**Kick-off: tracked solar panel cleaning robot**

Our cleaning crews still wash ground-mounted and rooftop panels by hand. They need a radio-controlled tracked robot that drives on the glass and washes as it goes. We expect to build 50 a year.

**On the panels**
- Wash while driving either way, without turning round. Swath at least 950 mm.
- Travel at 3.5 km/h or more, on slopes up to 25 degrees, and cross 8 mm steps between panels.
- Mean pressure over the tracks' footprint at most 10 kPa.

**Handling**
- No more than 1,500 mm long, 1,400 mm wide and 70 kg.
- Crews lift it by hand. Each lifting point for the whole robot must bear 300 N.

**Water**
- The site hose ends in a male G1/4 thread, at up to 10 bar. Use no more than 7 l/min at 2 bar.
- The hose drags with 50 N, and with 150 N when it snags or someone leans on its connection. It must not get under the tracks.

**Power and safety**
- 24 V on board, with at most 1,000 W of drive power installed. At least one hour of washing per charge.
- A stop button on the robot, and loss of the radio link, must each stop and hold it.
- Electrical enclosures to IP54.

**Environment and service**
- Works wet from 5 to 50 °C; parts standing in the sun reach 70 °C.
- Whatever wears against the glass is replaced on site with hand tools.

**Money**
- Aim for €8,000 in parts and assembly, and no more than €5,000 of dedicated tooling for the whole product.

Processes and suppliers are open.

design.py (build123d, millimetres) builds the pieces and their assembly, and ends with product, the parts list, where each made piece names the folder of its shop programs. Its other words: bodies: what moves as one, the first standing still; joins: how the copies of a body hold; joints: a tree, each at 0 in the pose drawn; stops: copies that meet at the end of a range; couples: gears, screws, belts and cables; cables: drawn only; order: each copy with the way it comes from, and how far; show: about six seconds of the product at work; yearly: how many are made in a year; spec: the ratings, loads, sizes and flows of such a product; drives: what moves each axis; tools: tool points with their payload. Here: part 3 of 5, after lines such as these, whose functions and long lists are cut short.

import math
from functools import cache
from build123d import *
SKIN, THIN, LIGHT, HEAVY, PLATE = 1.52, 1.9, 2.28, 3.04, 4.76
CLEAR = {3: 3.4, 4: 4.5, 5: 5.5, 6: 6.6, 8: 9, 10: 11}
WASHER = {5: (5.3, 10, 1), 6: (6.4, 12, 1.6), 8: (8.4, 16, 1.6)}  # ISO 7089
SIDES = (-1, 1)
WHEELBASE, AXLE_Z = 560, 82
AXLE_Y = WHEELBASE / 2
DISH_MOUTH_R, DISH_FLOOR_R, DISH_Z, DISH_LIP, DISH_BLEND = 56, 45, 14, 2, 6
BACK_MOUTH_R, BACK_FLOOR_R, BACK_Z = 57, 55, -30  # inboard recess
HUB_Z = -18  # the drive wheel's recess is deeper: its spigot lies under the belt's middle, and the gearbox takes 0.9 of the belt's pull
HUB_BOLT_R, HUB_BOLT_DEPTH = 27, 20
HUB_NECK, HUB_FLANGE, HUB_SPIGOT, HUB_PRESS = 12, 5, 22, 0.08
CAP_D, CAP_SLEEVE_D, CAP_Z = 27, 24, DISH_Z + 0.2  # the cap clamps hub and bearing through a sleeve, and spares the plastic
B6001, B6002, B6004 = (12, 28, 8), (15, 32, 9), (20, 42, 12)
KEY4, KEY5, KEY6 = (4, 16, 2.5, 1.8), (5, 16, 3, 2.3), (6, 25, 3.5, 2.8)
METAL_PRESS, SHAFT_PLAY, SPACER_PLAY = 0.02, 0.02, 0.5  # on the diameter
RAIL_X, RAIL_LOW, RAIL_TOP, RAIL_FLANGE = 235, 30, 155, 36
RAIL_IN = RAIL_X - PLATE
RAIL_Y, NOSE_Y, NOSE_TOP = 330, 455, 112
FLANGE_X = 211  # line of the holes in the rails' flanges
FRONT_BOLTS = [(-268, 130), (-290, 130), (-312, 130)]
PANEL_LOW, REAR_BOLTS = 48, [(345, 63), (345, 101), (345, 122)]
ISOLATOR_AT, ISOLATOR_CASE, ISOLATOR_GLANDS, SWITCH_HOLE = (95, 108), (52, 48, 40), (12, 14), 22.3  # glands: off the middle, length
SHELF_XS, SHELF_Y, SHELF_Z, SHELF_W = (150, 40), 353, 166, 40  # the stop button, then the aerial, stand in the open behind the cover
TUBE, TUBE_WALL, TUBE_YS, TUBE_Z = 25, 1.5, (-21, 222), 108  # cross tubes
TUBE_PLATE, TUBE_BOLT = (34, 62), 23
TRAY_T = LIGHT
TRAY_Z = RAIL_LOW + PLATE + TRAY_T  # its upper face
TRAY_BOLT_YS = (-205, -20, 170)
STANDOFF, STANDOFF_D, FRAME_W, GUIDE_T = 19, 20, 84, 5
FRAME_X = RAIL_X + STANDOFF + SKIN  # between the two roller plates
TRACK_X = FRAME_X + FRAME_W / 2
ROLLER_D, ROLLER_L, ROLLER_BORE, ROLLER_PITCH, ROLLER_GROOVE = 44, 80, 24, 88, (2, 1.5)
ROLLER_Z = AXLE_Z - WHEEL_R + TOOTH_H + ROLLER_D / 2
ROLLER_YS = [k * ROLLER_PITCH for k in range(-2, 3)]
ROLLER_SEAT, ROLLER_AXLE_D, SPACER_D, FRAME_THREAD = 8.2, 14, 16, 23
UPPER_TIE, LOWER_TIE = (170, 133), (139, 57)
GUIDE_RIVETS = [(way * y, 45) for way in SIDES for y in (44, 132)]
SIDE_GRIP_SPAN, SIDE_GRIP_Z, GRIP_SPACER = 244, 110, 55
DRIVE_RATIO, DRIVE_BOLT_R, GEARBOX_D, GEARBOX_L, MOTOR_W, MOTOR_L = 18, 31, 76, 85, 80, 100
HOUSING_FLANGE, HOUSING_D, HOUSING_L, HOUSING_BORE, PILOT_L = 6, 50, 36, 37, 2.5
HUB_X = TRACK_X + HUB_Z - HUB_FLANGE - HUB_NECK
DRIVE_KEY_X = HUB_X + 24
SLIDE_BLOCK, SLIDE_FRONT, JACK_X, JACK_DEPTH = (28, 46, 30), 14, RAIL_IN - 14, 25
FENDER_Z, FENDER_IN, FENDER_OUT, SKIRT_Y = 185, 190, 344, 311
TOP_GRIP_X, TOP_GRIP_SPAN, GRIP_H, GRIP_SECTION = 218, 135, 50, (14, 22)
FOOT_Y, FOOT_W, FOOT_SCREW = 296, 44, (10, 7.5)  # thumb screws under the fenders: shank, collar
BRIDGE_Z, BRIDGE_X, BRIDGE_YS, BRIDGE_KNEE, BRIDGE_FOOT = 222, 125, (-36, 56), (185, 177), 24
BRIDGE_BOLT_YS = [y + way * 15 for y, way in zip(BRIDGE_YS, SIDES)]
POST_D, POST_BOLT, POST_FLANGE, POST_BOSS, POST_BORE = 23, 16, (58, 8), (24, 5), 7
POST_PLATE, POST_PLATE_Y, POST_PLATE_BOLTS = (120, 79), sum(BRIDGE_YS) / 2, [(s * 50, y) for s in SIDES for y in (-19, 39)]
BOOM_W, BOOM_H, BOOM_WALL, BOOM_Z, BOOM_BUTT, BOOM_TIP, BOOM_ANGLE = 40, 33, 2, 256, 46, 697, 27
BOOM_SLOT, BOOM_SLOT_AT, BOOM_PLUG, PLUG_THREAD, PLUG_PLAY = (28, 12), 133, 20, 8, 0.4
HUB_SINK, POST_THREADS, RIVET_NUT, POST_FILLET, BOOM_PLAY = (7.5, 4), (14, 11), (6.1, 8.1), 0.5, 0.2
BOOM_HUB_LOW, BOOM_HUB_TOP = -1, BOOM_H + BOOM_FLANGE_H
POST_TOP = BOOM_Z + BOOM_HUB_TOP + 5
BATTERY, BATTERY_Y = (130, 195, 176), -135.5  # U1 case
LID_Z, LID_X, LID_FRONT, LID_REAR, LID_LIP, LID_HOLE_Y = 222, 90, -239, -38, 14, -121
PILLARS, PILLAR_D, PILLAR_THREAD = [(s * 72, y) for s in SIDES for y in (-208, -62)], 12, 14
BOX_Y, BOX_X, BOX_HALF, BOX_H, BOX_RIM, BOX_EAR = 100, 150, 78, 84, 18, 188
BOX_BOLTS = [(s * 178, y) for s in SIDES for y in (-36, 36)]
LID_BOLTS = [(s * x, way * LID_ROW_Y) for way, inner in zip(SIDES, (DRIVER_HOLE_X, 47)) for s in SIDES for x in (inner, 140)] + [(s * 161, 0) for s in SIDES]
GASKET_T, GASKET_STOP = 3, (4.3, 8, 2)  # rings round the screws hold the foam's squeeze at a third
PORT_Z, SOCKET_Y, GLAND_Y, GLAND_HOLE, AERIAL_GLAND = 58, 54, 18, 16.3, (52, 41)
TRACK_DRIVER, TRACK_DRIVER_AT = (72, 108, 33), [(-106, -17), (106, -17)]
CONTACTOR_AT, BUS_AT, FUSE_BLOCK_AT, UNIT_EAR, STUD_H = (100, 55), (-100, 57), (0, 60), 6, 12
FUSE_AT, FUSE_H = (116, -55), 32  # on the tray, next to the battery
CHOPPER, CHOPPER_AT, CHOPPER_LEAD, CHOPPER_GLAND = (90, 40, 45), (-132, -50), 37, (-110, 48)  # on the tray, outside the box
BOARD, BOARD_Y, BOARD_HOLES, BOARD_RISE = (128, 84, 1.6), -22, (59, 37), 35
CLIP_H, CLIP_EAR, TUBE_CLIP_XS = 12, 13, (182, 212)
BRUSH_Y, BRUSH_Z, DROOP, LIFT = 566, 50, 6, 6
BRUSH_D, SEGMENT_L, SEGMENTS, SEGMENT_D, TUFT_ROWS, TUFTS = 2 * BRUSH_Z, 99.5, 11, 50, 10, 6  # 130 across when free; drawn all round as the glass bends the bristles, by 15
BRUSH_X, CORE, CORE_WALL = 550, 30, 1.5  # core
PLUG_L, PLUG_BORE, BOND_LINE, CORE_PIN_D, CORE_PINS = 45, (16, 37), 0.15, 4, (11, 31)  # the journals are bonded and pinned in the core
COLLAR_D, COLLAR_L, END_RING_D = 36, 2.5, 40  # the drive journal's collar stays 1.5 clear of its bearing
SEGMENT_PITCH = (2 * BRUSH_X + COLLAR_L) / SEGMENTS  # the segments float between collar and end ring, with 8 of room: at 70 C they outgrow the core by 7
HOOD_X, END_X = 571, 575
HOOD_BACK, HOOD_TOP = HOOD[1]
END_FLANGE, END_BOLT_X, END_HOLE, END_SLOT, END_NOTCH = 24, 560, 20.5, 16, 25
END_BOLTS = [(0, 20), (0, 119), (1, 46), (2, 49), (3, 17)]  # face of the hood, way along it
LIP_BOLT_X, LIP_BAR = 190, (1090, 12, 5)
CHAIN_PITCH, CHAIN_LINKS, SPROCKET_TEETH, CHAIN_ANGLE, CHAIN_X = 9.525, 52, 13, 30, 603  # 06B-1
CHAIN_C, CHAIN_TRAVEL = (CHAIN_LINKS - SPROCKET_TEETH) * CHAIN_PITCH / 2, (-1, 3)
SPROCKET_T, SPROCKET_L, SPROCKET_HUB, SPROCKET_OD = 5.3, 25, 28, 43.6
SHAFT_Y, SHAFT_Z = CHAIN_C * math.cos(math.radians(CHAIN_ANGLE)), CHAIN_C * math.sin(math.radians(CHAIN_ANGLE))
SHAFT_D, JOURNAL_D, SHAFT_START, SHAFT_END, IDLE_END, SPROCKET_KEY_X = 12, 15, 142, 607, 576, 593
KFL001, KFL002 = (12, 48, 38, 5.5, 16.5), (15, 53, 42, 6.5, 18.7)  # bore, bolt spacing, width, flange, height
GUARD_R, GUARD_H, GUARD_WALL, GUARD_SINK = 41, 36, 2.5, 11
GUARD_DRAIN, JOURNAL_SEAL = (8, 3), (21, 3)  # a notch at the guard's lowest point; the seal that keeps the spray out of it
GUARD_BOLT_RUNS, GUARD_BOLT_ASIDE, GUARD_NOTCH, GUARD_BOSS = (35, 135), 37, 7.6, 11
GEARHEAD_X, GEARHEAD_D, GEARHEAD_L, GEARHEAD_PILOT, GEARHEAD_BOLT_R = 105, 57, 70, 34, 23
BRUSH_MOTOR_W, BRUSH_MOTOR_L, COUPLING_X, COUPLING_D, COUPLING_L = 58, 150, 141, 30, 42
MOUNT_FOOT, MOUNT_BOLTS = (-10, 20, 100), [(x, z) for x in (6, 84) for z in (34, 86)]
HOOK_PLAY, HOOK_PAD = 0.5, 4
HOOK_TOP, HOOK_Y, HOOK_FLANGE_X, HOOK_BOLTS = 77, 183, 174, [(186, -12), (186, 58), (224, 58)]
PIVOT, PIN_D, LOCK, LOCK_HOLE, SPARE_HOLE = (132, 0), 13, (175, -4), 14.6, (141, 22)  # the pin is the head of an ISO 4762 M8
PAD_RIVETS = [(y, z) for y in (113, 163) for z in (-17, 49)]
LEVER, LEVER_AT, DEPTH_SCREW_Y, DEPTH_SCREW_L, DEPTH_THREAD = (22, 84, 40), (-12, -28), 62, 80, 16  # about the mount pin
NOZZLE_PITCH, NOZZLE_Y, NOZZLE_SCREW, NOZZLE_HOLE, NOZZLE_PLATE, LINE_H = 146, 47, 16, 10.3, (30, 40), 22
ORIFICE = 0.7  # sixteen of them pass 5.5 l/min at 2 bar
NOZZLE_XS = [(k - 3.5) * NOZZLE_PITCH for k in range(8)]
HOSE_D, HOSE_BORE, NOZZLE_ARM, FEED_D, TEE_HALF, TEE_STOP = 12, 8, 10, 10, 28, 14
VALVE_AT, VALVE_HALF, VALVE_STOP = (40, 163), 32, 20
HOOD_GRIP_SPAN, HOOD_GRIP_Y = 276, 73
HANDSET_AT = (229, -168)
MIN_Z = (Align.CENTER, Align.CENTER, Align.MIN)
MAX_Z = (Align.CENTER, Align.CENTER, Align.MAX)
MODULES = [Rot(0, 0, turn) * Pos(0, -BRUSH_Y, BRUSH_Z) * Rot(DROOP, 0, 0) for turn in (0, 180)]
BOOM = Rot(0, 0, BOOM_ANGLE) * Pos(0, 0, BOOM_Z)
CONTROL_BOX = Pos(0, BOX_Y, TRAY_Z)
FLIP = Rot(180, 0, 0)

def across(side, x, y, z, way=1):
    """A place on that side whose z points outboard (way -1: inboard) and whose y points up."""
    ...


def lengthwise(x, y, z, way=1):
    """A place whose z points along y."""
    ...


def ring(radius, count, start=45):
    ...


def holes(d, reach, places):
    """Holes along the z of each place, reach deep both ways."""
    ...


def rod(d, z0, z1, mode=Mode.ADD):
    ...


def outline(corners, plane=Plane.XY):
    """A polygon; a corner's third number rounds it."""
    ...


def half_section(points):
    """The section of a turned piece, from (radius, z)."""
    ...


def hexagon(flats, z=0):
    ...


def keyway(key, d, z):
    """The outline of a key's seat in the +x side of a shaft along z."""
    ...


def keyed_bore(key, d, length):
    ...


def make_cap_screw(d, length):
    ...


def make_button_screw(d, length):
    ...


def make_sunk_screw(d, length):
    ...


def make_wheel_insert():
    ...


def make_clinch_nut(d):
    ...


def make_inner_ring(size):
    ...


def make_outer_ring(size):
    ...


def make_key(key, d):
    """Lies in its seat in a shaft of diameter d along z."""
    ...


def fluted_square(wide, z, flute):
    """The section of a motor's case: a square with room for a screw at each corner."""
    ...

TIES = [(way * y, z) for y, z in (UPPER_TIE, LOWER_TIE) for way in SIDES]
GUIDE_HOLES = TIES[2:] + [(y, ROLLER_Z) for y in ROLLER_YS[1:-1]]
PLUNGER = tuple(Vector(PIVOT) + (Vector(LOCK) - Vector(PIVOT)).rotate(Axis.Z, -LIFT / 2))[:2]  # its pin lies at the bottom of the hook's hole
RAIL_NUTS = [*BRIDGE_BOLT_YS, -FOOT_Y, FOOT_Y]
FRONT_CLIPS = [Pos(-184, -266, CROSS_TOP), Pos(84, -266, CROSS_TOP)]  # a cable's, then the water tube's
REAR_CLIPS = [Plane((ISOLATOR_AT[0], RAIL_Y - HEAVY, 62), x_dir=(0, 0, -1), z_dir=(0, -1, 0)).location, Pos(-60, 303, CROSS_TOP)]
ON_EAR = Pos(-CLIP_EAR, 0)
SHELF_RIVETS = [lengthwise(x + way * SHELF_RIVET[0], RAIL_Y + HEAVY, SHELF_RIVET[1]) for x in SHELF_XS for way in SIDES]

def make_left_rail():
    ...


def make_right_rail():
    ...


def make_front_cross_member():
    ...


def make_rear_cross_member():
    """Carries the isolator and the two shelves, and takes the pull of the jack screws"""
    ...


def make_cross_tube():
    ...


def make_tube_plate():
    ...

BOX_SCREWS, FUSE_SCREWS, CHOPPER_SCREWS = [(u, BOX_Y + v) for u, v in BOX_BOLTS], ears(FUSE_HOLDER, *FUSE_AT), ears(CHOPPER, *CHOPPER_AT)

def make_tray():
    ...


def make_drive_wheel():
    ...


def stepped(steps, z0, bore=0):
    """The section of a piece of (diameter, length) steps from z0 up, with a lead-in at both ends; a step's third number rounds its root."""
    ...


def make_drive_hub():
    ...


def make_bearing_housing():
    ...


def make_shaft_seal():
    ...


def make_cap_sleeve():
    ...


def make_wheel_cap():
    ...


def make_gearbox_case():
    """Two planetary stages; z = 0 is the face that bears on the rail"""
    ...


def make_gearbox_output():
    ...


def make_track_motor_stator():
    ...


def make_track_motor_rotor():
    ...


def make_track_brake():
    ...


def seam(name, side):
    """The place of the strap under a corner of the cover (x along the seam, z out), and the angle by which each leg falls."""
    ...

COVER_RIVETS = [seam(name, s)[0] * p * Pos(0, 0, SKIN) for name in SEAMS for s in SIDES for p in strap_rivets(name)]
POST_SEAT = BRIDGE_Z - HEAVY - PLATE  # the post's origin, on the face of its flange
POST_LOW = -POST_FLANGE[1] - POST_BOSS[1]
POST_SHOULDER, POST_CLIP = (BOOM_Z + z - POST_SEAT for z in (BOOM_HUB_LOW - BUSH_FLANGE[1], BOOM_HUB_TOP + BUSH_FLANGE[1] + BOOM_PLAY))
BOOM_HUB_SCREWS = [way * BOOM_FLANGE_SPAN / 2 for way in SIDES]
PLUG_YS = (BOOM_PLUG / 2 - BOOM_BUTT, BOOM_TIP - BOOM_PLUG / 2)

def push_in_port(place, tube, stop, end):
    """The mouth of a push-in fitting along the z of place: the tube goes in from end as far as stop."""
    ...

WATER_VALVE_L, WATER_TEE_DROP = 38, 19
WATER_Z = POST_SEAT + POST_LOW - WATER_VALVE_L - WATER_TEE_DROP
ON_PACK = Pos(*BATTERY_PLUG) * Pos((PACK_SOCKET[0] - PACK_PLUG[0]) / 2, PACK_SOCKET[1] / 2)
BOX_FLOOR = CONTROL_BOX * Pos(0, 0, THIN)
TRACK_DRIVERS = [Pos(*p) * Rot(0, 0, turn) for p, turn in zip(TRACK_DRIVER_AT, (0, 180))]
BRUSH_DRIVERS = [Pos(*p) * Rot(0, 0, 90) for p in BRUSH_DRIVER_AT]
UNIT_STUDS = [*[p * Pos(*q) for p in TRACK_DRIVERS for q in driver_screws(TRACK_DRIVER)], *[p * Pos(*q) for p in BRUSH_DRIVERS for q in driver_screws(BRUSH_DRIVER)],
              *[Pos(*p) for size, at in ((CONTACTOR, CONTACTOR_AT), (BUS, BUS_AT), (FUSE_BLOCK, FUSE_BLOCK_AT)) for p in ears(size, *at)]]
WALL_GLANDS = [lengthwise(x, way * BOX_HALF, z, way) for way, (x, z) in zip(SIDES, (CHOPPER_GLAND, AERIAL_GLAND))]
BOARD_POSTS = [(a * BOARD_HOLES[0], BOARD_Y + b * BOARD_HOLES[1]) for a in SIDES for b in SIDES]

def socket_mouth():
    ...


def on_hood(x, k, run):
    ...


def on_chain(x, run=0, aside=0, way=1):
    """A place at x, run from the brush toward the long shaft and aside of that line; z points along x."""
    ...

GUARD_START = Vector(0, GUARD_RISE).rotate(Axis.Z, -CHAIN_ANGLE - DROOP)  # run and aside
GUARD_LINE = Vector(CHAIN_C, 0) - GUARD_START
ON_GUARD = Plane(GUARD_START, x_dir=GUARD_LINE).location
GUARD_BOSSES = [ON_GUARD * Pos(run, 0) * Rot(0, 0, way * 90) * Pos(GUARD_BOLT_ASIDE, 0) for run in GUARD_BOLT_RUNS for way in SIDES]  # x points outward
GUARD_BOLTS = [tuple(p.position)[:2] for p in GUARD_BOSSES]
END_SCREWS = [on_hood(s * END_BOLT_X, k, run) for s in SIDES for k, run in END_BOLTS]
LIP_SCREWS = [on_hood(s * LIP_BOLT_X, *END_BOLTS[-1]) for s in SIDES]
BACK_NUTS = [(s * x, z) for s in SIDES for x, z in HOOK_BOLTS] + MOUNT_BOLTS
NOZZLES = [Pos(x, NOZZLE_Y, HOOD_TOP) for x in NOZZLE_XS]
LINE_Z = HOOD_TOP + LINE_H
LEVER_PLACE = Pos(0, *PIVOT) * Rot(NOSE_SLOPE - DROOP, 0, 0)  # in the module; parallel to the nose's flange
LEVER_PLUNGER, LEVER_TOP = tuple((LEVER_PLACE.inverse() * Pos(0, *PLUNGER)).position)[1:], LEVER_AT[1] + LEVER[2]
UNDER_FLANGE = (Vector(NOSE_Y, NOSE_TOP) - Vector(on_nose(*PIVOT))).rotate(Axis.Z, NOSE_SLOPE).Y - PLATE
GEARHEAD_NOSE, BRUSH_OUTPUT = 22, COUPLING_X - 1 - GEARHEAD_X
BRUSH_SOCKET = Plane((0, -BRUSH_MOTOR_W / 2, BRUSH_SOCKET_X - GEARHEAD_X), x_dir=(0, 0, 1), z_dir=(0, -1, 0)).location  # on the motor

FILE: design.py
@cache
def make_brush_motor_case():
    """z = 0 is the gearhead's face."""
    back = -GEARHEAD_L - BRUSH_MOTOR_L
    with BuildPart() as case:
        extrude(fluted_square(BRUSH_MOTOR_W, back, 10), amount=BRUSH_MOTOR_L)
        extrude(fluted_square(BRUSH_MOTOR_W, -GEARHEAD_L, 4), amount=-22)
        with Locations((0, 0, -GEARHEAD_L - 22)):
            with GridLocations(BRUSH_MOTOR_W - 12, BRUSH_MOTOR_W - 12, 2, 2):
                Cylinder(3.4, 4, align=MAX_Z)
        with Locations((0, 0, back + 24)):  # the seam of its end cap
            Box(BRUSH_MOTOR_W + 2, BRUSH_MOTOR_W + 2, 0.8, mode=Mode.SUBTRACT)
            Box(BRUSH_MOTOR_W - 21, BRUSH_MOTOR_W - 1.5, 0.8)
            Box(BRUSH_MOTOR_W - 1.5, BRUSH_MOTOR_W - 21, 0.8)
        add(BRUSH_SOCKET * socket_mouth())
    return case.part


@cache
def make_brush_gear_ring():
    with BuildPart() as gear:
        rod(GEARHEAD_D, -GEARHEAD_L, -GEARHEAD_NOSE)
        rod(44, -GEARHEAD_L, -GEARHEAD_NOSE, Mode.SUBTRACT)
    return gear.part


@cache
def make_brush_gear_nose():
    with BuildPart() as nose:
        rod(GEARHEAD_D, -GEARHEAD_NOSE, 0)
        rod(GEARHEAD_PILOT, 0, 7)
        rod(SHAFT_D + 0.1, -GEARHEAD_NOSE, 7, Mode.SUBTRACT)
        holes(4, 10, ring(GEARHEAD_BOLT_R, 4))
    return nose.part


@cache
def make_brush_motor_output():
    with BuildPart() as shaft:
        rod(42, 0.1 - GEARHEAD_L, -GEARHEAD_NOSE - 0.1)
        rod(SHAFT_D - SHAFT_PLAY, -GEARHEAD_NOSE - 0.1, BRUSH_OUTPUT)
        extrude(keyway(KEY4, SHAFT_D, BRUSH_OUTPUT - 11), amount=KEY4[0], mode=Mode.SUBTRACT)
    return shaft.part


def jaws(start, z0, z1, gap):
    """Two jaws of the coupling, each a quarter turn less gap degrees."""
    with BuildSketch(Plane.XY.offset(z0)) as sketch:
        for turn in (start, start + 180):
            Polygon((0, 0), *[ring(COUPLING_D, 1, turn + way * (45 - gap / 2))[0] for way in SIDES], align=None)
        Circle(COUPLING_D / 2, mode=Mode.INTERSECT)
        Circle(8.5, mode=Mode.SUBTRACT)
    return extrude(sketch.sketch, amount=z1 - z0, dir=(0, 0, 1), mode=Mode.PRIVATE)


@cache
def make_coupling_hub():
    with BuildPart() as hub:
        rod(COUPLING_D, -COUPLING_L / 2, -5)
        add(jaws(45, -5, 3, 16))
        keyed_bore(KEY4, SHAFT_D, COUPLING_L)
        holes(4, 6, [lengthwise(0, 11, -13)])
    return hub.part


@cache
def make_coupling_spider():
    with BuildPart() as spider:
        rod(COUPLING_D, -5, 5)
        add(jaws(45, -5, 3, 16), mode=Mode.SUBTRACT)
        add(jaws(135, -3, 5, 16), mode=Mode.SUBTRACT)
        rod(16, -5, 5, Mode.SUBTRACT)
    return spider.part


LONG_SHAFT, SHAFT_KEYS = stepped([(SHAFT_D, SHAFT_END - SHAFT_START)], 0), (11, SPROCKET_KEY_X - SHAFT_START)


@cache
def make_long_shaft():
    with BuildPart() as shaft:
        revolve(half_section(LONG_SHAFT), Axis.Z)
        for z in SHAFT_KEYS:
            extrude(keyway(KEY4, SHAFT_D, z), amount=KEY4[0], mode=Mode.SUBTRACT)
    return shaft.part


@cache
def make_sprocket(bore, key):
    """The hub points to +z, and a gap between two teeth to +y."""
    pitch_r, tip = CHAIN_PITCH / 2 / math.sin(math.pi / SPROCKET_TEETH), SPROCKET_OD / 2
    with BuildPart() as sprocket:
        rod(SPROCKET_OD, -SPROCKET_T / 2, SPROCKET_T / 2)
        with BuildSketch():
            with PolarLocations(0, SPROCKET_TEETH, 90):
                with Locations((pitch_r, 0)):
                    Circle(3.22)
                Polygon((pitch_r - 1.3, -2.94), (tip + 0.5, -4.7), (tip + 0.5, 4.7), (pitch_r - 1.3, 2.94), align=None)
        extrude(amount=SPROCKET_T, both=True, mode=Mode.SUBTRACT)
        rod(SPROCKET_HUB, SPROCKET_T / 2, SPROCKET_L - SPROCKET_T / 2)
        keyed_bore(key, bore, SPROCKET_L)
        holes(5, 6.5, [lengthwise(0, SPROCKET_HUB / 2 - 5.5, SPROCKET_L / 2)])
    return sprocket.part


@cache
def make_chain():
    r, run = CHAIN_PITCH / 2 / math.sin(math.pi / SPROCKET_TEETH), CHAIN_C / CHAIN_PITCH
    half = [Vector(k * CHAIN_PITCH, r) if k < run else Vector(CHAIN_C, 0) + Vector(0, r).rotate(Axis.Z, (run - k) * 360 / SPROCKET_TEETH) for k in range(CHAIN_LINKS // 2)]
    pins = half + [Vector(CHAIN_C, 0) - p for p in half]
    links = [Location((p + q) / 2, (0, 0, math.degrees(math.atan2(q.Y - p.Y, q.X - p.X)))) for p, q in zip(pins, pins[1:] + pins[:1])]
    with BuildPart() as chain:
        for places, inside, outside, high in ((links[::2], 2.86, 4.3, 8.26), (links[1::2], 4.3, 5.4, 7.4)):
            for way in SIDES:
                with BuildSketch(Plane.XY.offset(way * inside)):
                    with Locations(*places):
                        SlotCenterToCenter(CHAIN_PITCH, high)
                extrude(amount=way * (outside - inside))
        with Locations(*pins):
            Cylinder(3.175, 5.72)
    return chain.part


def guard_outline(radius):
    with BuildSketch() as sketch:
        with Locations(ON_GUARD * Pos(GUARD_LINE.length / 2, 0)):
            SlotCenterToCenter(GUARD_LINE.length, 2 * radius)
    return sketch.sketch


@cache
def make_chain_plate():
    with BuildPart() as plate:
        with BuildSketch():
            add(guard_outline(GUARD_R))
            with Locations(*[(CHAIN_C + sum(CHAIN_TRAVEL) / 2 + way * KFL001[1] / 2, 0) for way in SIDES]):  # the shaft's bearing slides to tension the chain
                SlotCenterToCenter(CHAIN_TRAVEL[1] - CHAIN_TRAVEL[0], CLEAR[6], mode=Mode.SUBTRACT)
        extrude(amount=HEAVY)
        holes(JOURNAL_SEAL[0], HEAVY, [(0, 0)])
        holes(END_HOLE, HEAVY, [(CHAIN_C, 0)])
        holes(CLEAR[6], HEAVY, [(way * KFL002[1] / 2, 0) for way in SIDES])
        holes(CLEAR[4], HEAVY, GUARD_BOLTS)
    return plate.part


@cache
def make_journal_seal():
    """Drawn free: its rubber case is 0.3 larger than the bore, and its lip 0.6 smaller than the journal."""
    r, outer, wide = JOURNAL_D / 2, JOURNAL_SEAL[0] / 2 + 0.15, JOURNAL_SEAL[1]
    with BuildPart() as seal:
        revolve(half_section([(outer, 0), (outer, wide), (r + 0.5, wide), (r - 0.3, 0.5), (r + 0.5, 0), (r + 1.2, wide - 1), (outer - 1, wide - 1), (outer - 1, 0)]), Axis.Z)
    return seal.part


@cache
def make_chain_guard():
    with BuildPart() as guard:
        extrude(guard_outline(GUARD_R), amount=GUARD_H)
        fillet(guard.edges().group_by(Axis.Z)[-1], 2)
        with BuildSketch():
            add(guard_outline(GUARD_R - GUARD_WALL))
            with Locations(*GUARD_BOSSES):
                Circle(GUARD_BOSS / 2, mode=Mode.SUBTRACT)
        extrude(amount=GUARD_H - GUARD_WALL, mode=Mode.SUBTRACT)
        holes(CLEAR[4], GUARD_H, GUARD_BOLTS)
        with Locations(Pos(GUARD_START) * Rot(0, 0, -CHAIN_ANGLE - DROOP) * Pos(0, -GUARD_R)):
            Box(GUARD_DRAIN[0], 4 * GUARD_WALL, GUARD_DRAIN[1], align=MIN_Z, mode=Mode.SUBTRACT)
        with BuildSketch(Plane.XY.offset(GUARD_H)):  # the heads lie in notches of the rim
            with Locations(*[p * Pos(GUARD_NOTCH / 2, 0) for p in GUARD_BOSSES]):
                SlotCenterToCenter(GUARD_NOTCH, GUARD_NOTCH)
        extrude(amount=-GUARD_SINK, mode=Mode.SUBTRACT)
    return guard.part


PLUG_W = CORE - 2 * CORE_WALL - 2 * BOND_LINE
PLUG_D = 34  # over the corners of the square


def journal_section(end, collar):
    """z = 0 is the end of the core."""
    return stepped([(PLUG_D, PLUG_L), (collar, COLLAR_L), (JOURNAL_D - SHAFT_PLAY, end - BRUSH_X - COLLAR_L)], -PLUG_L)


IDLE_JOURNAL, DRIVE_JOURNAL = journal_section(IDLE_END, CORE), journal_section(SHAFT_END, COLLAR_D)


def journal(section):
    with BuildPart() as stub:
        revolve(half_section(section), Axis.Z)
        with BuildSketch():  # a square drives the core
            Circle(PLUG_D)
            Rectangle(PLUG_W, PLUG_W, mode=Mode.SUBTRACT)
        extrude(amount=-PLUG_L, mode=Mode.SUBTRACT)
        holes(*PLUG_BORE, [(0, 0, -PLUG_L)])
        holes(CORE_PIN_D, CORE, [lengthwise(0, 0, -z) for z in CORE_PINS])
    return stub.part


@cache
def make_idle_journal():
    """Worn segments slide off over its collar, once bearing and end ring are off."""
    return journal(IDLE_JOURNAL)


@cache
def make_drive_journal():
    with BuildPart() as stub:
        add(journal(DRIVE_JOURNAL))
        extrude(keyway(KEY5, JOURNAL_D, SPROCKET_KEY_X - BRUSH_X), amount=KEY5[0], mode=Mode.SUBTRACT)
    return stub.part


@cache
def make_end_ring():
    """Held between the idle journal's collar and its bearing"""
    with BuildPart() as end_ring:
        rod(END_RING_D, 0, SKIN)
        holes(JOURNAL_D + SPACER_PLAY, SKIN, [(0, 0)])
    return end_ring.part


@cache
def make_brush_core():
    with BuildPart() as core:
        with BuildSketch():
            Rectangle(CORE, CORE)
            Rectangle(CORE - 2 * CORE_WALL, CORE - 2 * CORE_WALL, mode=Mode.SUBTRACT)
        extrude(amount=BRUSH_X, both=True)
        holes(CORE_PIN_D, CORE, [lengthwise(0, 0, s * (BRUSH_X - z)) for s in SIDES for z in CORE_PINS])
    return core.part


@cache
def make_brush_segment():
    """Tufts in helical rows that run on from one segment to the next."""
    step = SEGMENT_L / TUFTS
    with BuildPart() as tuft:
        with BuildSketch(Plane.YZ.offset(SEGMENT_D / 2 - 1)):
            Rectangle(5, 6)
        with BuildSketch(Plane.YZ.offset(math.sqrt((BRUSH_D / 2) ** 2 - 4.5 ** 2))):
            Rectangle(9, step - 1)
        loft(ruled=True)
    with BuildPart() as segment:
        Cylinder(SEGMENT_D / 2, SEGMENT_L)
        with Locations(*[Rot(0, 0, 360 / TUFT_ROWS * (row + (k + 0.5) / TUFTS)) * Pos(0, 0, (k + 0.5) * step - SEGMENT_L / 2) for row in range(TUFT_ROWS) for k in range(TUFTS)]):
            add(tuft.part)
        Box(CORE + 0.3, CORE + 0.3, SEGMENT_L, mode=Mode.SUBTRACT)
    return segment.part


@cache
def make_nozzle_plate():
    """A fork round the nozzle's neck, open toward the robot."""
    with BuildPart() as plate:
        with BuildSketch() as fork:
            with Locations((0, -6)):
                RectangleRounded(*NOZZLE_PLATE, 6)
            with Locations((0, NOZZLE_PLATE[1] / 2)):
                SlotCenterToCenter(NOZZLE_PLATE[1], NOZZLE_HOLE, rotation=90, mode=Mode.SUBTRACT)
            fillet(fork.vertices().group_by(Axis.Y)[-1].sort_by(Axis.X)[1:3], 3)
        extrude(amount=HEAVY)
        holes(CLEAR[4], HEAVY, [(0, -NOZZLE_SCREW)])
    return plate.part


@cache
def make_nozzle(barbs):
    """A fan nozzle with one hose barb, toward +x, or two; z = 0 is the hood's top."""
    with BuildPart() as nozzle:
        with BuildSketch(Plane.XY.offset(HEAVY)):
            RectangleRounded(18, 18, 2)
        extrude(amount=3)
        rod(12.5, HEAVY, LINE_H + 7)
        fillet(nozzle.edges().group_by(Axis.Z)[-1], 3)
        rod(10, -13, HEAVY)
        for s in SIDES[-barbs:]:
            with Locations(across(s, 0, 0, LINE_H)):
                rod(11, 0, NOZZLE_ARM)
                rod(HOSE_BORE, NOZZLE_ARM, NOZZLE_ARM + 19)
            with Locations(*[across(s, NOZZLE_ARM + run, 0, LINE_H) for run in (7, 13)]):  # the ridges stretch the hose
                Cone(HOSE_BORE / 2 + 0.35, HOSE_BORE / 2, 5, align=MIN_Z)
        for s in SIDES[-barbs:]:
            with Locations(across(s, 0, 0, LINE_H)):
                rod(5.5, 0, NOZZLE_ARM + 19, Mode.SUBTRACT)
        rod(5, -10, LINE_H, Mode.SUBTRACT)
        rod(ORIFICE, -13, -10, Mode.SUBTRACT)
        with Locations((0, 0, -13)):  # spreads the jet along the brush
            Box(10, ORIFICE + 0.1, 2, mode=Mode.SUBTRACT)
    return nozzle.part


@cache
def make_hose(length):
    with BuildPart() as hose:
        Cylinder(HOSE_D / 2, length)
        Cylinder(HOSE_BORE / 2, length, mode=Mode.SUBTRACT)
    return hose.part


@cache
def make_hose_clip():
    r = HOSE_D / 2
    with BuildPart() as clip:
        revolve(half_section([(r, 0), *[(r + out, 4.5 * k + z) for k in range(4) for out, z in ((1.5, 0), (1.5, 3), (0.7, 3), (0.7, 4.5))], (r, 18)]), Axis.Z)
    return clip.part


@cache
def make_feed_tee():
    with BuildPart() as tee:
        for s in SIDES:
            push_in_port(across(s, 0, 0, 0), HOSE_D, TEE_STOP, TEE_HALF)
        push_in_port(lengthwise(0, 0, 0), FEED_D, TEE_STOP, TEE_HALF)
        holes(7, TEE_STOP, [across(1, 0, 0, 0)])
        holes(6.5, TEE_STOP / 2, [lengthwise(0, TEE_STOP / 2, 0)])
    return tee.part


@cache
def make_feed_tube():
    """From the tee, at the origin, to the throttle valve."""
    x, start, end = VALVE_AT[0], TEE_HALF + 1, VALVE_AT[1] - NOZZLE_Y - VALVE_HALF - 1
    with BuildPart() as tube:
        with BuildLine() as way:
            Line((0, TEE_STOP), (0, start))
            TangentArc((0, start), (x / 2, (start + end) / 2), tangent=(0, 1))
            TangentArc((x, end), (x / 2, (start + end) / 2), tangent=(0, -1))
            Line((x, end), (x, VALVE_AT[1] - NOZZLE_Y - VALVE_STOP))
        with BuildSketch(Plane.XZ.offset(-TEE_STOP)):
            Circle(FEED_D / 2)
            Circle(3.25, mode=Mode.SUBTRACT)
        sweep(path=way.wire())
    return tube.part


@cache
def make_throttle_body():
    with BuildPart() as body:
        with Locations((0, 0, 3)):
            Box(20, 34, 28)
        fillet(body.edges().filter_by(Axis.X), 2.5)
        with Locations((-10, 0, 1), (10, 0, 1)):
            Box(4, 22, 17, mode=Mode.SUBTRACT)
        with Locations((0, 0, 3)):
            Cylinder(9, 26)
        for way in SIDES:
            push_in_port(lengthwise(0, 0, 0, way), FEED_D, VALVE_STOP, VALVE_HALF)
        holes(3.2, 12, [across(1, 0, way * 13, 13) for way in SIDES])
        holes(6, VALVE_STOP, [lengthwise(0, 0, 0)])
        rod(6, 7, 17, Mode.SUBTRACT)
    return body.part


@cache
def make_throttle_needle():
    with BuildPart() as needle:
        extrude(hexagon(11, 17), amount=4)
        rod(6, 7, 30)
        rod(12, 30, 36)
        holes(1.2, 3, [(u, v, 33) for u, v in ring(6.2, 14)])
    return needle.part


# ======== radio handset, lying face up on the fender

def handset_outline(z, inset):
    x, y = 88 - inset, 74 - inset / 2
    return outline([(-x + 22, -y, 16), (x - 22, -y, 16), (x, -y + 26, 20), (x - 4, y, 22), (-x + 4, y, 22), (-x, -y + 26, 20)], Plane.XY.offset(z))


HANDSET_STICKS = [(-42, -18), (42, -18)]


@cache
def make_handset_case():
    with BuildPart() as case:
        loft([handset_outline(28, 20), handset_outline(48, 0)], ruled=True)
        extrude(handset_outline(48, 0), amount=8)
        with Locations((-22, 48, 0), (30, 48, 0)):  # its two feet
            Cone(7, 14, 29, align=MIN_Z)
        with Locations((0, 50, 56)):  # the screen
            Box(112, 40, 14, align=MIN_Z)
        with Locations(Pos(0, -72, 50) * Rot(82, 0, 0)):  # the aerial
            Sphere(9)
            Cone(4.5, 3, 100, align=MIN_Z)
        with Locations(*[(*p, 56) for p in HANDSET_STICKS]):
            Cylinder(26, 8, align=MIN_Z)
        with Locations((0, -60, 56)):
            Box(60, 12, 14, align=MIN_Z)
    return case.part


@cache
def make_handset_face():
    with BuildPart() as face:
        loft([handset_outline(56, 0), handset_outline(68, 7)], ruled=True)
        holes(52, 20, [(*p, 56) for p in HANDSET_STICKS])
        add(make_handset_case(), mode=Mode.SUBTRACT)
    return face.part


@cache
def make_handset_fittings():
    with BuildPart() as fittings:
        with BuildLine() as bail:
            FilletPolyline((-30, -58, 28), (-30, -58, 22), (-30, -86, 2.5), (34, -86, 2.5), (34, -58, 22), (34, -58, 28), radius=5)
        with BuildSketch(Plane.XY.offset(28)):
            with Locations((-30, -58)):
                Circle(2.5)
        sweep(path=bail.wire())
        with Locations(*[(*p, 64) for p in HANDSET_STICKS]):
            Cylinder(2, 12, align=MIN_Z)
            with Locations((0, 0, 12)):
                Cylinder(4, 12, align=MIN_Z)
        with Locations(*[(s * x, y, 68) for s in SIDES for x, y in ((44, -58), (62, -52))]):  # switches
            Cylinder(4, 4, align=MIN_Z)
            Cone(1.3, 2.2, 17, align=MIN_Z)
    return fittings.part


# ======== where each copy sits: the right side before the left, the front module before the rear

def both(x, points, way=1):
    return [across(s, x, y, z, way) for s in SIDES for y, z in points]


def modules(*places):
    return [module * p for module in MODULES for p in places]


def on_washers(d, places):
    return [p * Pos(0, 0, WASHER[d][2]) for p in places]


HERE = Location()
DRIVE_AT, IDLER_AT = [(-AXLE_Y, AXLE_Z)], [(AXLE_Y, AXLE_Z)]
ROLLERS_AT = [(y, ROLLER_Z) for y in ROLLER_YS]

GRIPS_AT = [(way * SIDE_GRIP_SPAN / 2, SIDE_GRIP_Z) for way in SIDES]
PLATE_IN, PLATE_OUT = FRAME_X - SKIN, FRAME_X + FRAME_W + SKIN  # the far faces of the two roller plates
BRUSH_AXIS, SHAFT_AXIS = on_chain(0) * Rot(0, 0, 180), on_chain(0, CHAIN_C)
BRUSH_ENDS = [BRUSH_AXIS * Rot(0, 180, 0), BRUSH_AXIS]
COUPLING_HUBS = [SHAFT_AXIS * Pos(0, 0, COUPLING_X) * turn for turn in (HERE, FLIP)]
SPROCKETS = [axis * Pos(0, 0, CHAIN_X) * FLIP for axis in (BRUSH_AXIS, SHAFT_AXIS)]
BRUSH_UNITS = [on_chain(s * (END_X - LIGHT), way=-s) for s in SIDES]
SHAFT_UNIT = on_chain(END_X, CHAIN_C, way=-1)
GEARHEAD = across(1, GEARHEAD_X, SHAFT_Y, SHAFT_Z)
INNER_WASHERS = [across(s, PLATE_IN - GUIDE_T * (abs(y) < LOWER_TIE[0]), y, z, -1) for s in SIDES for y, z in ROLLERS_AT]
OUTER_WASHERS = [across(s, PLATE_OUT + GUIDE_T * (abs(y) <= LOWER_TIE[0]), y, z) for s in SIDES for y, z in ROLLERS_AT + TIES]
IDLE_WASHERS = [on_chain(-END_X, way * KFL002[1] / 2, way=-1) for way in SIDES]
BOX_LID = CONTROL_BOX * Pos(0, 0, BOX_H + GASKET_STOP[2])
SOCKETS, GLANDS = (both(BOX_X, [(BOX_Y + way * y, TRAY_Z + PORT_Z) for way in SIDES]) for y in (SOCKET_Y, GLAND_Y))
GLANDS += [CONTROL_BOX * p for p in WALL_GLANDS]
ON_STOP, ON_AERIAL = (Pos(x, SHELF_Y, SHELF_Z) for x in SHELF_XS)
ON_ISOLATOR = lengthwise(ISOLATOR_AT[0], RAIL_Y - HEAVY, ISOLATOR_AT[1])
LEVER_FACE, LEVERS = RAIL_IN - LEVER[0], modules(*[Pos(s * (RAIL_IN - LEVER[0] / 2), 0, 0) * LEVER_PLACE for s in SIDES])
CROSS_TUBE_CLIPS = [Pos(x, y, TUBE_Z + TUBE / 2) for y in TUBE_YS for x in TUBE_CLIP_XS]
HOSE_L, SHORT_HOSE_L = NOZZLE_PITCH - 2 * NOZZLE_ARM, NOZZLE_PITCH / 2 - NOZZLE_ARM - TEE_STOP
BARBS = [(x, s) for x in NOZZLE_XS for s in SIDES][1:-1]
BEHIND_WALL, ON_CLIP = Pos(0, 0, -THIN) * FLIP, ON_EAR * Pos(0, 0, THIN)

AT = {
    "Left rail": [HERE], "Right rail": [HERE], "Front cross member": [HERE], "Rear cross member": [HERE],
    "Rail nut": [Pos(s * FLANGE_X, y, RAIL_TOP - PLATE) * FLIP for s in SIDES for y in RAIL_NUTS],
    "Cross member nut": both(RAIL_IN - HEAVY, FRONT_BOLTS + REAR_BOLTS, -1),
    "Cross member screw": both(RAIL_X, FRONT_BOLTS + REAR_BOLTS),
    "Cross tube": [Pos(0, y, TUBE_Z) for y in TUBE_YS],
    "Tube plate": [across(s, RAIL_IN - PLATE, y, TUBE_Z) for y in TUBE_YS for s in SIDES],
    "Tube screw": both(RAIL_X, [(y, TUBE_Z + way * TUBE_BOLT) for y in TUBE_YS for way in SIDES]),
    "Tray": [Pos(0, 0, TRAY_Z)],
    "Tray nut": [Pos(s * FLANGE_X, y, TRAY_Z) for s in SIDES for y in TRAY_BOLT_YS] + [Pos(*p, TRAY_Z - TRAY_T) * FLIP for p in BOX_SCREWS + FUSE_SCREWS + CHOPPER_SCREWS],
    "Tray screw": [Pos(s * FLANGE_X, y, RAIL_LOW) * FLIP for s in SIDES for y in TRAY_BOLT_YS],

    **{name: both(RAIL_IN, DRIVE_AT) for name in ("Track gearbox", "Track output shaft", "Track motor", "Track rotor", "Track brake")},
    "Bearing housing": both(RAIL_X, DRIVE_AT),
    "Gearbox screw": [p * Pos(u, v, HOUSING_FLANGE) for p in both(RAIL_X, DRIVE_AT) for u, v in ring(DRIVE_BOLT_R, 4)],
    **{f"Drive bearing {part}": both(HUB_X - B6004[2], DRIVE_AT) for part in ("inner", "outer")},
    "Shaft seal": both(RAIL_X + HOUSING_L - 7, DRIVE_AT),
    "Wheel key": both(DRIVE_KEY_X, DRIVE_AT),
    "Drive hub": both(HUB_X, DRIVE_AT),
    "Hub screw": [p * Pos(u, v, HUB_NECK) * FLIP for p in both(HUB_X, DRIVE_AT) for u, v in ring(HUB_BOLT_R, 4)],
    "Drive wheel": both(TRACK_X, DRIVE_AT),
    "Wheel insert": [p * Pos(u, v, HUB_Z) * FLIP for p in both(TRACK_X, DRIVE_AT) for u, v in ring(HUB_BOLT_R, 4)],
    "Cap sleeve": both(TRACK_X + HUB_Z + HUB_SPIGOT, DRIVE_AT),
    "Wheel cap": both(TRACK_X + CAP_Z, DRIVE_AT),
    "Wheel screw": both(TRACK_X + CAP_Z + HEAVY, DRIVE_AT),
    "Idler wheel": both(TRACK_X, IDLER_AT),
    "Idler axle": both(RAIL_X, IDLER_AT),
    **{f"Idler bearing {part}": [p * Pos(0, 0, z) * turn for p in both(TRACK_X, IDLER_AT) for z, turn in ((BACK_Z + B6002[2], FLIP), (DISH_Z - B6002[2], HERE))] for part in ("inner", "outer")},
    "Idler spacer": both(TRACK_X + BACK_Z + B6002[2], IDLER_AT),
    "Idler circlip": both(TRACK_X + DISH_Z, IDLER_AT),
    "Slide block": [Pos(s * JACK_X, *IDLER_AT[0]) for s in SIDES],
    "Axle screw": both(RAIL_IN - SLIDE_BLOCK[0], IDLER_AT, -1),
    "Jack locknut": [lengthwise(s * JACK_X, RAIL_Y - HEAVY, AXLE_Z, -1) for s in SIDES],
    "Jack screw": [lengthwise(s * JACK_X, RAIL_Y, AXLE_Z) for s in SIDES],
    **{f"Track {part}": both(TRACK_X, [(0, AXLE_Z)]) for part in ("belt", "backing", "pads")},
    "Roller": both(TRACK_X, ROLLERS_AT), "Roller axle": both(TRACK_X, ROLLERS_AT),
    **{f"Roller bearing {part}": [p * turn * Pos(0, 0, ROLLER_L / 2 - ROLLER_SEAT) for p in both(TRACK_X, ROLLERS_AT) for turn in (FLIP, HERE)] for part in ("inner", "outer")},
    "Roller shim": [p * turn * Pos(0, 0, ROLLER_L / 2 - ROLLER_SEAT + B6001[2]) for p in both(TRACK_X, ROLLERS_AT) for turn in (FLIP, HERE)],
    "Roller plate": [across(s, x, 0, 0, way) for s in SIDES for x, way in ((FRAME_X, -1), (FRAME_X + FRAME_W, 1))],
    "Guide plate": [across(s, x, 0, 0, way) for s in SIDES for x, way in ((PLATE_IN, -1), (PLATE_OUT, 1))],
    "Guide rivet": [across(s, x + way * GUIDE_T, y, z, way) for s in SIDES for x, way in ((PLATE_IN, -1), (PLATE_OUT, 1)) for y, z in GUIDE_RIVETS],
    "Frame spacer": both(TRACK_X, TIES),
    "Upper standoff": both(RAIL_X, TIES[:2]), "Lower standoff": both(RAIL_X, TIES[2:]),
    "Inner roller washer": INNER_WASHERS, "Inner roller screw": on_washers(8, INNER_WASHERS),
    "Outer roller washer": OUTER_WASHERS, "Outer roller screw": on_washers(8, OUTER_WASHERS),
    "Roller frame screw": both(RAIL_IN, TIES, -1),
    "Guide sleeve": [across(s, x, y, z, way) for s in SIDES for x, way in ((PLATE_IN, -1), (PLATE_OUT, 1)) for y, z in GUIDE_HOLES],
    "Handle spacer": both(RAIL_X, GRIPS_AT),
    "Side handle": both(RAIL_X + GRIP_SPACER, [(0, SIDE_GRIP_Z)]),
    "Side handle screw": both(RAIL_IN, GRIPS_AT, -1),

    "Depth lever": LEVERS,
    "Mount pin": modules(*both(RAIL_X, [PIVOT])),
    "Mount pin nut": modules(*both(LEVER_FACE, [PIVOT], -1)),
    **{f"Plunger {part}": modules(*both(LEVER_FACE, [PLUNGER], -1)) for part in ("body", "pin")},
    "Depth screw": [p * Pos(0, DEPTH_SCREW_Y, UNDER_FLANGE - DEPTH_SCREW_L) * FLIP for p in LEVERS],
    "Depth locknut": [p * Pos(0, DEPTH_SCREW_Y, LEVER_TOP) for p in LEVERS],

    "Battery": [Pos(0, BATTERY_Y, TRAY_Z)],
    "Battery plug": [Pos(0, BATTERY_Y, TRAY_Z) * ON_PACK],
    "Pillar": [Pos(x, y, TRAY_Z) for x, y in PILLARS],
    "Pillar screw": [Pos(x, y, TRAY_Z - TRAY_T) * FLIP for x, y in PILLARS], "Thumb screw": [Pos(x, y, LID_Z) for x, y in PILLARS],
    "Battery lid": [Pos(0, 0, LID_Z)],
    "Battery cushion": [Pos(0, BATTERY_Y - 40, LID_Z - THIN)],
    "Fuse holder": [Pos(*FUSE_AT, TRAY_Z)], "Fuse screw": [Pos(*p, TRAY_Z + 3) for p in FUSE_SCREWS],
    "Chopper": [Pos(*CHOPPER_AT, TRAY_Z)], "Chopper screw": [Pos(*p, TRAY_Z + 3) for p in CHOPPER_SCREWS],
    "Box body": [CONTROL_BOX], "Box end": [CONTROL_BOX * Rot(0, 0, turn) for turn in (180, 0)], "Box rim": [CONTROL_BOX * Pos(0, 0, BOX_H - PLATE)],
    "Box screw": [BOX_FLOOR * Pos(*p) for p in BOX_BOLTS],
    "Track driver": [BOX_FLOOR * p for p in TRACK_DRIVERS], "Brush driver": [BOX_FLOOR * p for p in BRUSH_DRIVERS],
    "Contactor": [BOX_FLOOR * Pos(*CONTACTOR_AT)], "Terminal bar": [BOX_FLOOR * Pos(*BUS_AT)], "Fuse block": [BOX_FLOOR * Pos(*FUSE_BLOCK_AT)],
    "Unit stud": [CONTROL_BOX * p for p in UNIT_STUDS], "Unit nut": [BOX_FLOOR * p * Pos(0, 0, 3) for p in UNIT_STUDS],
    "Board stud": [CONTROL_BOX * Pos(*p) for p in BOARD_POSTS], "Board standoff": [BOX_FLOOR * Pos(*p) for p in BOARD_POSTS],
    "Controller board": [BOX_FLOOR * Pos(0, BOARD_Y, BOARD_RISE)],
    "Board screw": [BOX_FLOOR * Pos(*p, BOARD_RISE + BOARD[2]) for p in BOARD_POSTS],
    "Receiver": [BOX_FLOOR * TRACK_DRIVERS[1] * Pos(-2, -18, TRACK_DRIVER[2])],
    "Motor socket": SOCKETS, "Socket nut": [p * BEHIND_WALL for p in SOCKETS], "Motor plug": SOCKETS,
    "Gland": GLANDS, "Gland nut": [p * BEHIND_WALL for p in GLANDS],
    "Box gasket": [CONTROL_BOX * Pos(0, 0, BOX_H)], "Gasket stop": [CONTROL_BOX * Pos(*p, BOX_H) for p in LID_BOLTS], "Box lid": [BOX_LID],
    "Box lid screw": [BOX_LID * Pos(*p, THIN) for p in LID_BOLTS],
    "Shelf": [Pos(x, 0, 0) for x in SHELF_XS], "Shelf rivet": SHELF_RIVETS, "Aerial": [ON_AERIAL],
    **{f"Stop button {part}": [ON_STOP] for part in ("body", "head", "contacts")}, "Isolator body": [ON_ISOLATOR], "Isolator key": [ON_ISOLATOR],
    "Switch nut": [*[p * Pos(0, 0, -HEAVY) * FLIP for p in (ON_STOP, ON_AERIAL)], ON_ISOLATOR * Pos(0, 0, HEAVY)],
    "Cable clip": CROSS_TUBE_CLIPS + [FRONT_CLIPS[0], REAR_CLIPS[0]], "Water tube clip": [FRONT_CLIPS[1], REAR_CLIPS[1]],
    "Cross tube rivet": [p * ON_CLIP for p in CROSS_TUBE_CLIPS], "Cross member rivet": [p * ON_CLIP for p in FRONT_CLIPS + REAR_CLIPS],

    "Bridge": [HERE],
    "Bridge screw": [Pos(s * FLANGE_X, y, RAIL_TOP + HEAVY) for s in SIDES for y in BRIDGE_BOLT_YS],
    "Post plate": [Pos(0, 0, POST_SEAT)], "Post": [Pos(0, 0, POST_SEAT)],
    "Post plate nut": [Pos(*p, POST_SEAT) * FLIP for p in POST_PLATE_BOLTS], "Post plate screw": [Pos(*p, BRIDGE_Z) for p in POST_PLATE_BOLTS],
    "Post screw": [Pos(a * POST_BOLT, b * POST_BOLT, BRIDGE_Z) for a in SIDES for b in SIDES],
    "Water valve": [Pos(0, 0, POST_SEAT + POST_LOW)], "Water tee": [Pos(0, 0, WATER_Z + WATER_TEE_DROP)],
    "Boom": [BOOM], "Boom hub": [BOOM * Rot(0, 0, 90)],
    "Boom rivet nut": [BOOM * Pos(0, y, BOOM_H) for y in BOOM_HUB_SCREWS],
    "Boom hub screw": [BOOM * Pos(0, y, BOOM_HUB_TOP - HUB_SINK[1]) for y in BOOM_HUB_SCREWS],
    "Boom bush": [BOOM * Pos(0, 0, BOOM_HUB_LOW) * FLIP, BOOM * Pos(0, 0, BOOM_HUB_TOP)],
    "Boom inlet": [BOOM * lengthwise(0, BOOM_TIP - BOOM_PLUG, BOOM_H / 2, -1)],
    "Boom circlip": [Pos(0, 0, POST_SEAT + POST_CLIP)],
    "Boom plug": [BOOM * lengthwise(0, y, BOOM_H / 2, way) for y, way in zip(PLUG_YS, SIDES)],
    "Boom plug screw": [BOOM * p for p in both(BOOM_W / 2, [(y, BOOM_H / 2) for y in PLUG_YS])],
    **{f"Swivel {part}": [Pos(0, 0, POST_TOP) * Rot(0, 0, BOOM_ANGLE)] for part in ("stem", "elbow")},

    "Cover": [HERE],
    "Front strap": [seam("front", s)[0] for s in SIDES], "Rear strap": [seam("rear", s)[0] for s in SIDES],
    "Cover rivet": COVER_RIVETS,
    "Cover runner": [Rot(0, 0, turn) for turn in (180, 0)],
    "Cover screw": [Pos(s * FLANGE_X, end * FOOT_Y, RAIL_TOP + LIGHT) for end in SIDES for s in SIDES],
    "Cover handle": [Pos(s * TOP_GRIP_X, 0, FENDER_Z) * Rot(0, 0, 90) for s in SIDES],
    "Cover handle screw": [Pos(s * TOP_GRIP_X, way * TOP_GRIP_SPAN / 2, FENDER_Z - SKIN - LIGHT) * FLIP for s in SIDES for way in SIDES],
    **{f"Handset {part}": [Pos(*HANDSET_AT, FENDER_Z)] for part in ("case", "face", "fittings")},
}

IN_MODULE = {  # what stands still in a brush module
    **{name: [HERE] for name in ("Hood", "Chain end plate", "Idle end plate", "Left hook", "Right hook", "Left hook pad", "Right hook pad", "Motor mount")},
    "Hood nut": [lengthwise(x, HOOD_BACK - THIN, z, -1) for x, z in BACK_NUTS],
    "End plate nut": [p * Pos(0, 0, -THIN - LIGHT) * FLIP for p in END_SCREWS],
    "Hood washer": END_SCREWS + LIP_SCREWS, "Hood screw": on_washers(5, END_SCREWS + LIP_SCREWS),
    "Lip bar": [on_hood(0, *END_BOLTS[-1]) * Pos(0, 0, -THIN - LIP_BAR[2] / 2)],
    "Bracket screw": [lengthwise(s * x, HOOD_BACK + LIGHT, z) for s in SIDES for x, z in HOOK_BOLTS] + [lengthwise(x, HOOD_BACK + HEAVY, z) for x, z in MOUNT_BOLTS],
    "Hook pad rivet": both(RAIL_X + HOOK_PLAY, PAD_RIVETS, -1),
    "Hood handle": [Pos(0, HOOD_GRIP_Y, HOOD_TOP)],
    "Hood handle screw": [Pos(way * HOOD_GRIP_SPAN / 2, HOOD_GRIP_Y, HOOD_TOP - THIN) * FLIP for way in SIDES],
    **{name: [GEARHEAD] for name in ("Brush motor", "Brush gear ring", "Brush gear nose")},
    "Module plug": [GEARHEAD * BRUSH_SOCKET],
    "Gearhead screw": [GEARHEAD * Pos(u, v, HEAVY) for u, v in ring(GEARHEAD_BOLT_R, 4)],
    "Brush bearing housing": BRUSH_UNITS, "Shaft bearing housing": [SHAFT_UNIT],
    "Chain plate screw": [on_chain(END_X + HEAVY, way * KFL002[1] / 2) for way in SIDES],
    "Idle bearing washer": IDLE_WASHERS, "Idle bearing screw": on_washers(6, IDLE_WASHERS),
    "Bearing screw": [SHAFT_UNIT * Pos(way * KFL001[1] / 2, 0, KFL001[3]) for way in SIDES],
    "Bearing nut": [p * Pos(way * KFL002[1] / 2, 0, KFL002[3]) for p in BRUSH_UNITS for way in SIDES] + [on_chain(END_X + HEAVY, CHAIN_C + way * KFL001[1] / 2) for way in SIDES],
    "Chain plate": [on_chain(END_X)], "Journal seal": [on_chain(END_X)], "Chain": [on_chain(CHAIN_X)], "Chain guard": [on_chain(END_X + HEAVY)],
    "Guard nut": [on_chain(END_X - LIGHT, *p, -1) for p in GUARD_BOLTS[:2]], "Guard locknut": [on_chain(END_X, *p, -1) for p in GUARD_BOLTS[2:]],
    "Guard screw": [on_chain(END_X + HEAVY + GUARD_H - GUARD_SINK, *p) for p in GUARD_BOLTS],
    "Nozzle plate nut": [p * Pos(0, -NOZZLE_SCREW, -THIN) * FLIP for p in NOZZLES],
    "Nozzle plate": NOZZLES,
    "Nozzle plate screw": [p * Pos(0, -NOZZLE_SCREW, HEAVY) for p in NOZZLES],
    "Nozzle": NOZZLES[1:-1], "End nozzle": [NOZZLES[0], NOZZLES[-1] * Rot(0, 0, 180)],
    "Nozzle nut": [p * Pos(0, 0, -THIN) * FLIP for p in NOZZLES],
    "Hose": [across(1, x + NOZZLE_PITCH / 2, NOZZLE_Y, LINE_Z) for x in NOZZLE_XS[:3] + NOZZLE_XS[4:-1]],
    "Short hose": both(TEE_STOP + SHORT_HOSE_L / 2, [(NOZZLE_Y, LINE_Z)]),
    "Hose clip": [across(1, x + s * (NOZZLE_ARM + 1), NOZZLE_Y, LINE_Z, s) for x, s in BARBS],
    "Feed tee": [Pos(0, NOZZLE_Y, LINE_Z)], "Feed tube": [Pos(0, NOZZLE_Y, LINE_Z)],
    "Throttle body": [Pos(*VALVE_AT, LINE_Z)], "Throttle needle": [Pos(*VALVE_AT, LINE_Z)],
}
ON_SHAFT = {  # what turns with the long shaft
    "Brush output shaft": [SHAFT_AXIS * Pos(0, 0, GEARHEAD_X)],
    "Coupling hub": COUPLING_HUBS, "Coupling spider": COUPLING_HUBS[:1],
    "Coupling screw": [p * lengthwise(0, SHAFT_D / 2 + 8, -13) for p in COUPLING_HUBS],
    "Long shaft": [SHAFT_AXIS * Pos(0, 0, SHAFT_START)],
    "Shaft key": [SHAFT_AXIS * Pos(0, 0, x) for x in (GEARHEAD_X + BRUSH_OUTPUT - 11, *[SHAFT_START + z for z in SHAFT_KEYS])],
    "Shaft bearing insert": [SHAFT_UNIT],
    "Shaft insert screw": [SHAFT_UNIT * lengthwise(0, SHAFT_D / 2 + 4, KFL001[4] - 3)],
    "Shaft sprocket": SPROCKETS[1:], "Shaft sprocket screw": [SPROCKETS[1] * lengthwise(0, SHAFT_D / 2 + 8, SPROCKET_L / 2)],
}
ON_BRUSH = {  # what turns with the brush
    "Brush core": [BRUSH_AXIS],
    "Brush segment": [BRUSH_AXIS * Pos(0, 0, BRUSH_X - (k + 0.5) * SEGMENT_PITCH) for k in range(SEGMENTS)],
    "Idle journal": [BRUSH_ENDS[0] * Pos(0, 0, BRUSH_X)], "Drive journal": [BRUSH_ENDS[1] * Pos(0, 0, BRUSH_X)],
    "Journal pin": [p * lengthwise(0, CORE / 2, BRUSH_X - z) for p in BRUSH_ENDS for z in CORE_PINS],
    "End ring": [BRUSH_ENDS[0] * Pos(0, 0, BRUSH_X + COLLAR_L)],
    "Brush bearing insert": [p * Rot(0, 0, 180) for p in BRUSH_UNITS],
    "Brush insert screw": [p * lengthwise(0, -JOURNAL_D / 2 - 4, KFL002[4] - 3, -1) for p in BRUSH_UNITS],
    "Brush key": [BRUSH_AXIS * Pos(0, 0, SPROCKET_KEY_X)],
    "Brush sprocket": SPROCKETS[:1], "Brush sprocket screw": [SPROCKETS[0] * lengthwise(0, JOURNAL_D / 2 + 6, SPROCKET_L / 2)],
}
AT.update({name: modules(*places) for name, places in {**IN_MODULE, **ON_SHAFT, **ON_BRUSH}.items()})

if __name__ == "__main__":
    assembly = Compound(children=[
        *[place * make_left_rail() for place in AT["Left rail"]],  # Left rail
        *[place * make_right_rail() for place in AT["Right rail"]],  # Right rail
        *[place * make_front_cross_member() for place in AT["Front cross member"]],  # Front cross member
        *[place * make_rear_cross_member() for place in AT["Rear cross member"]],  # Rear cross member
        *[place * make_clinch_nut(5) for place in AT["Rail nut"]],  # Rail nut
        *[place * make_clinch_nut(5) for place in AT["Cross member nut"]],  # Cross member nut
        *[place * make_button_screw(5, 12) for place in AT["Cross member screw"]],  # Cross member screw
        *[place * make_cross_tube() for place in AT["Cross tube"]],  # Cross tube
        *[place * make_tube_plate() for place in AT["Tube plate"]],  # Tube plate
        *[place * make_button_screw(5, 10) for place in AT["Tube screw"]],  # Tube screw
        *[place * make_tray() for place in AT["Tray"]],  # Tray
        *[place * make_clinch_nut(5) for place in AT["Tray nut"]],  # Tray nut
        *[place * make_button_screw(5, 12) for place in AT["Tray screw"]],  # Tray screw
        *[place * make_gearbox_case() for place in AT["Track gearbox"]],  # Track gearbox
        *[place * make_gearbox_output() for place in AT["Track output shaft"]],  # Track output shaft
        *[place * make_track_motor_stator() for place in AT["Track motor"]],  # Track motor
        *[place * make_track_motor_rotor() for place in AT["Track rotor"]],  # Track rotor
        *[place * make_track_brake() for place in AT["Track brake"]],  # Track brake
        *[place * make_bearing_housing() for place in AT["Bearing housing"]],  # Bearing housing
        *[place * make_cap_screw(6, 20) for place in AT["Gearbox screw"]],  # Gearbox screw
        *[place * make_inner_ring(B6004) for place in AT["Drive bearing inner"]],  # Drive bearing inner
        *[place * make_outer_ring(B6004) for place in AT["Drive bearing outer"]],  # Drive bearing outer
        *[place * make_shaft_seal() for place in AT["Shaft seal"]],  # Shaft seal
        *[place * make_key(KEY6, B6004[0]) for place in AT["Wheel key"]],  # Wheel key
        *[place * make_drive_hub() for place in AT["Drive hub"]],  # Drive hub
        *[place * make_sunk_screw(6, 20) for place in AT["Hub screw"]],  # Hub screw
        *[place * make_drive_wheel() for place in AT["Drive wheel"]],  # Drive wheel
        *[place * make_wheel_insert() for place in AT["Wheel insert"]],  # Wheel insert
        *[place * make_cap_sleeve() for place in AT["Cap sleeve"]],  # Cap sleeve
        *[place * make_wheel_cap() for place in AT["Wheel cap"]],  # Wheel cap
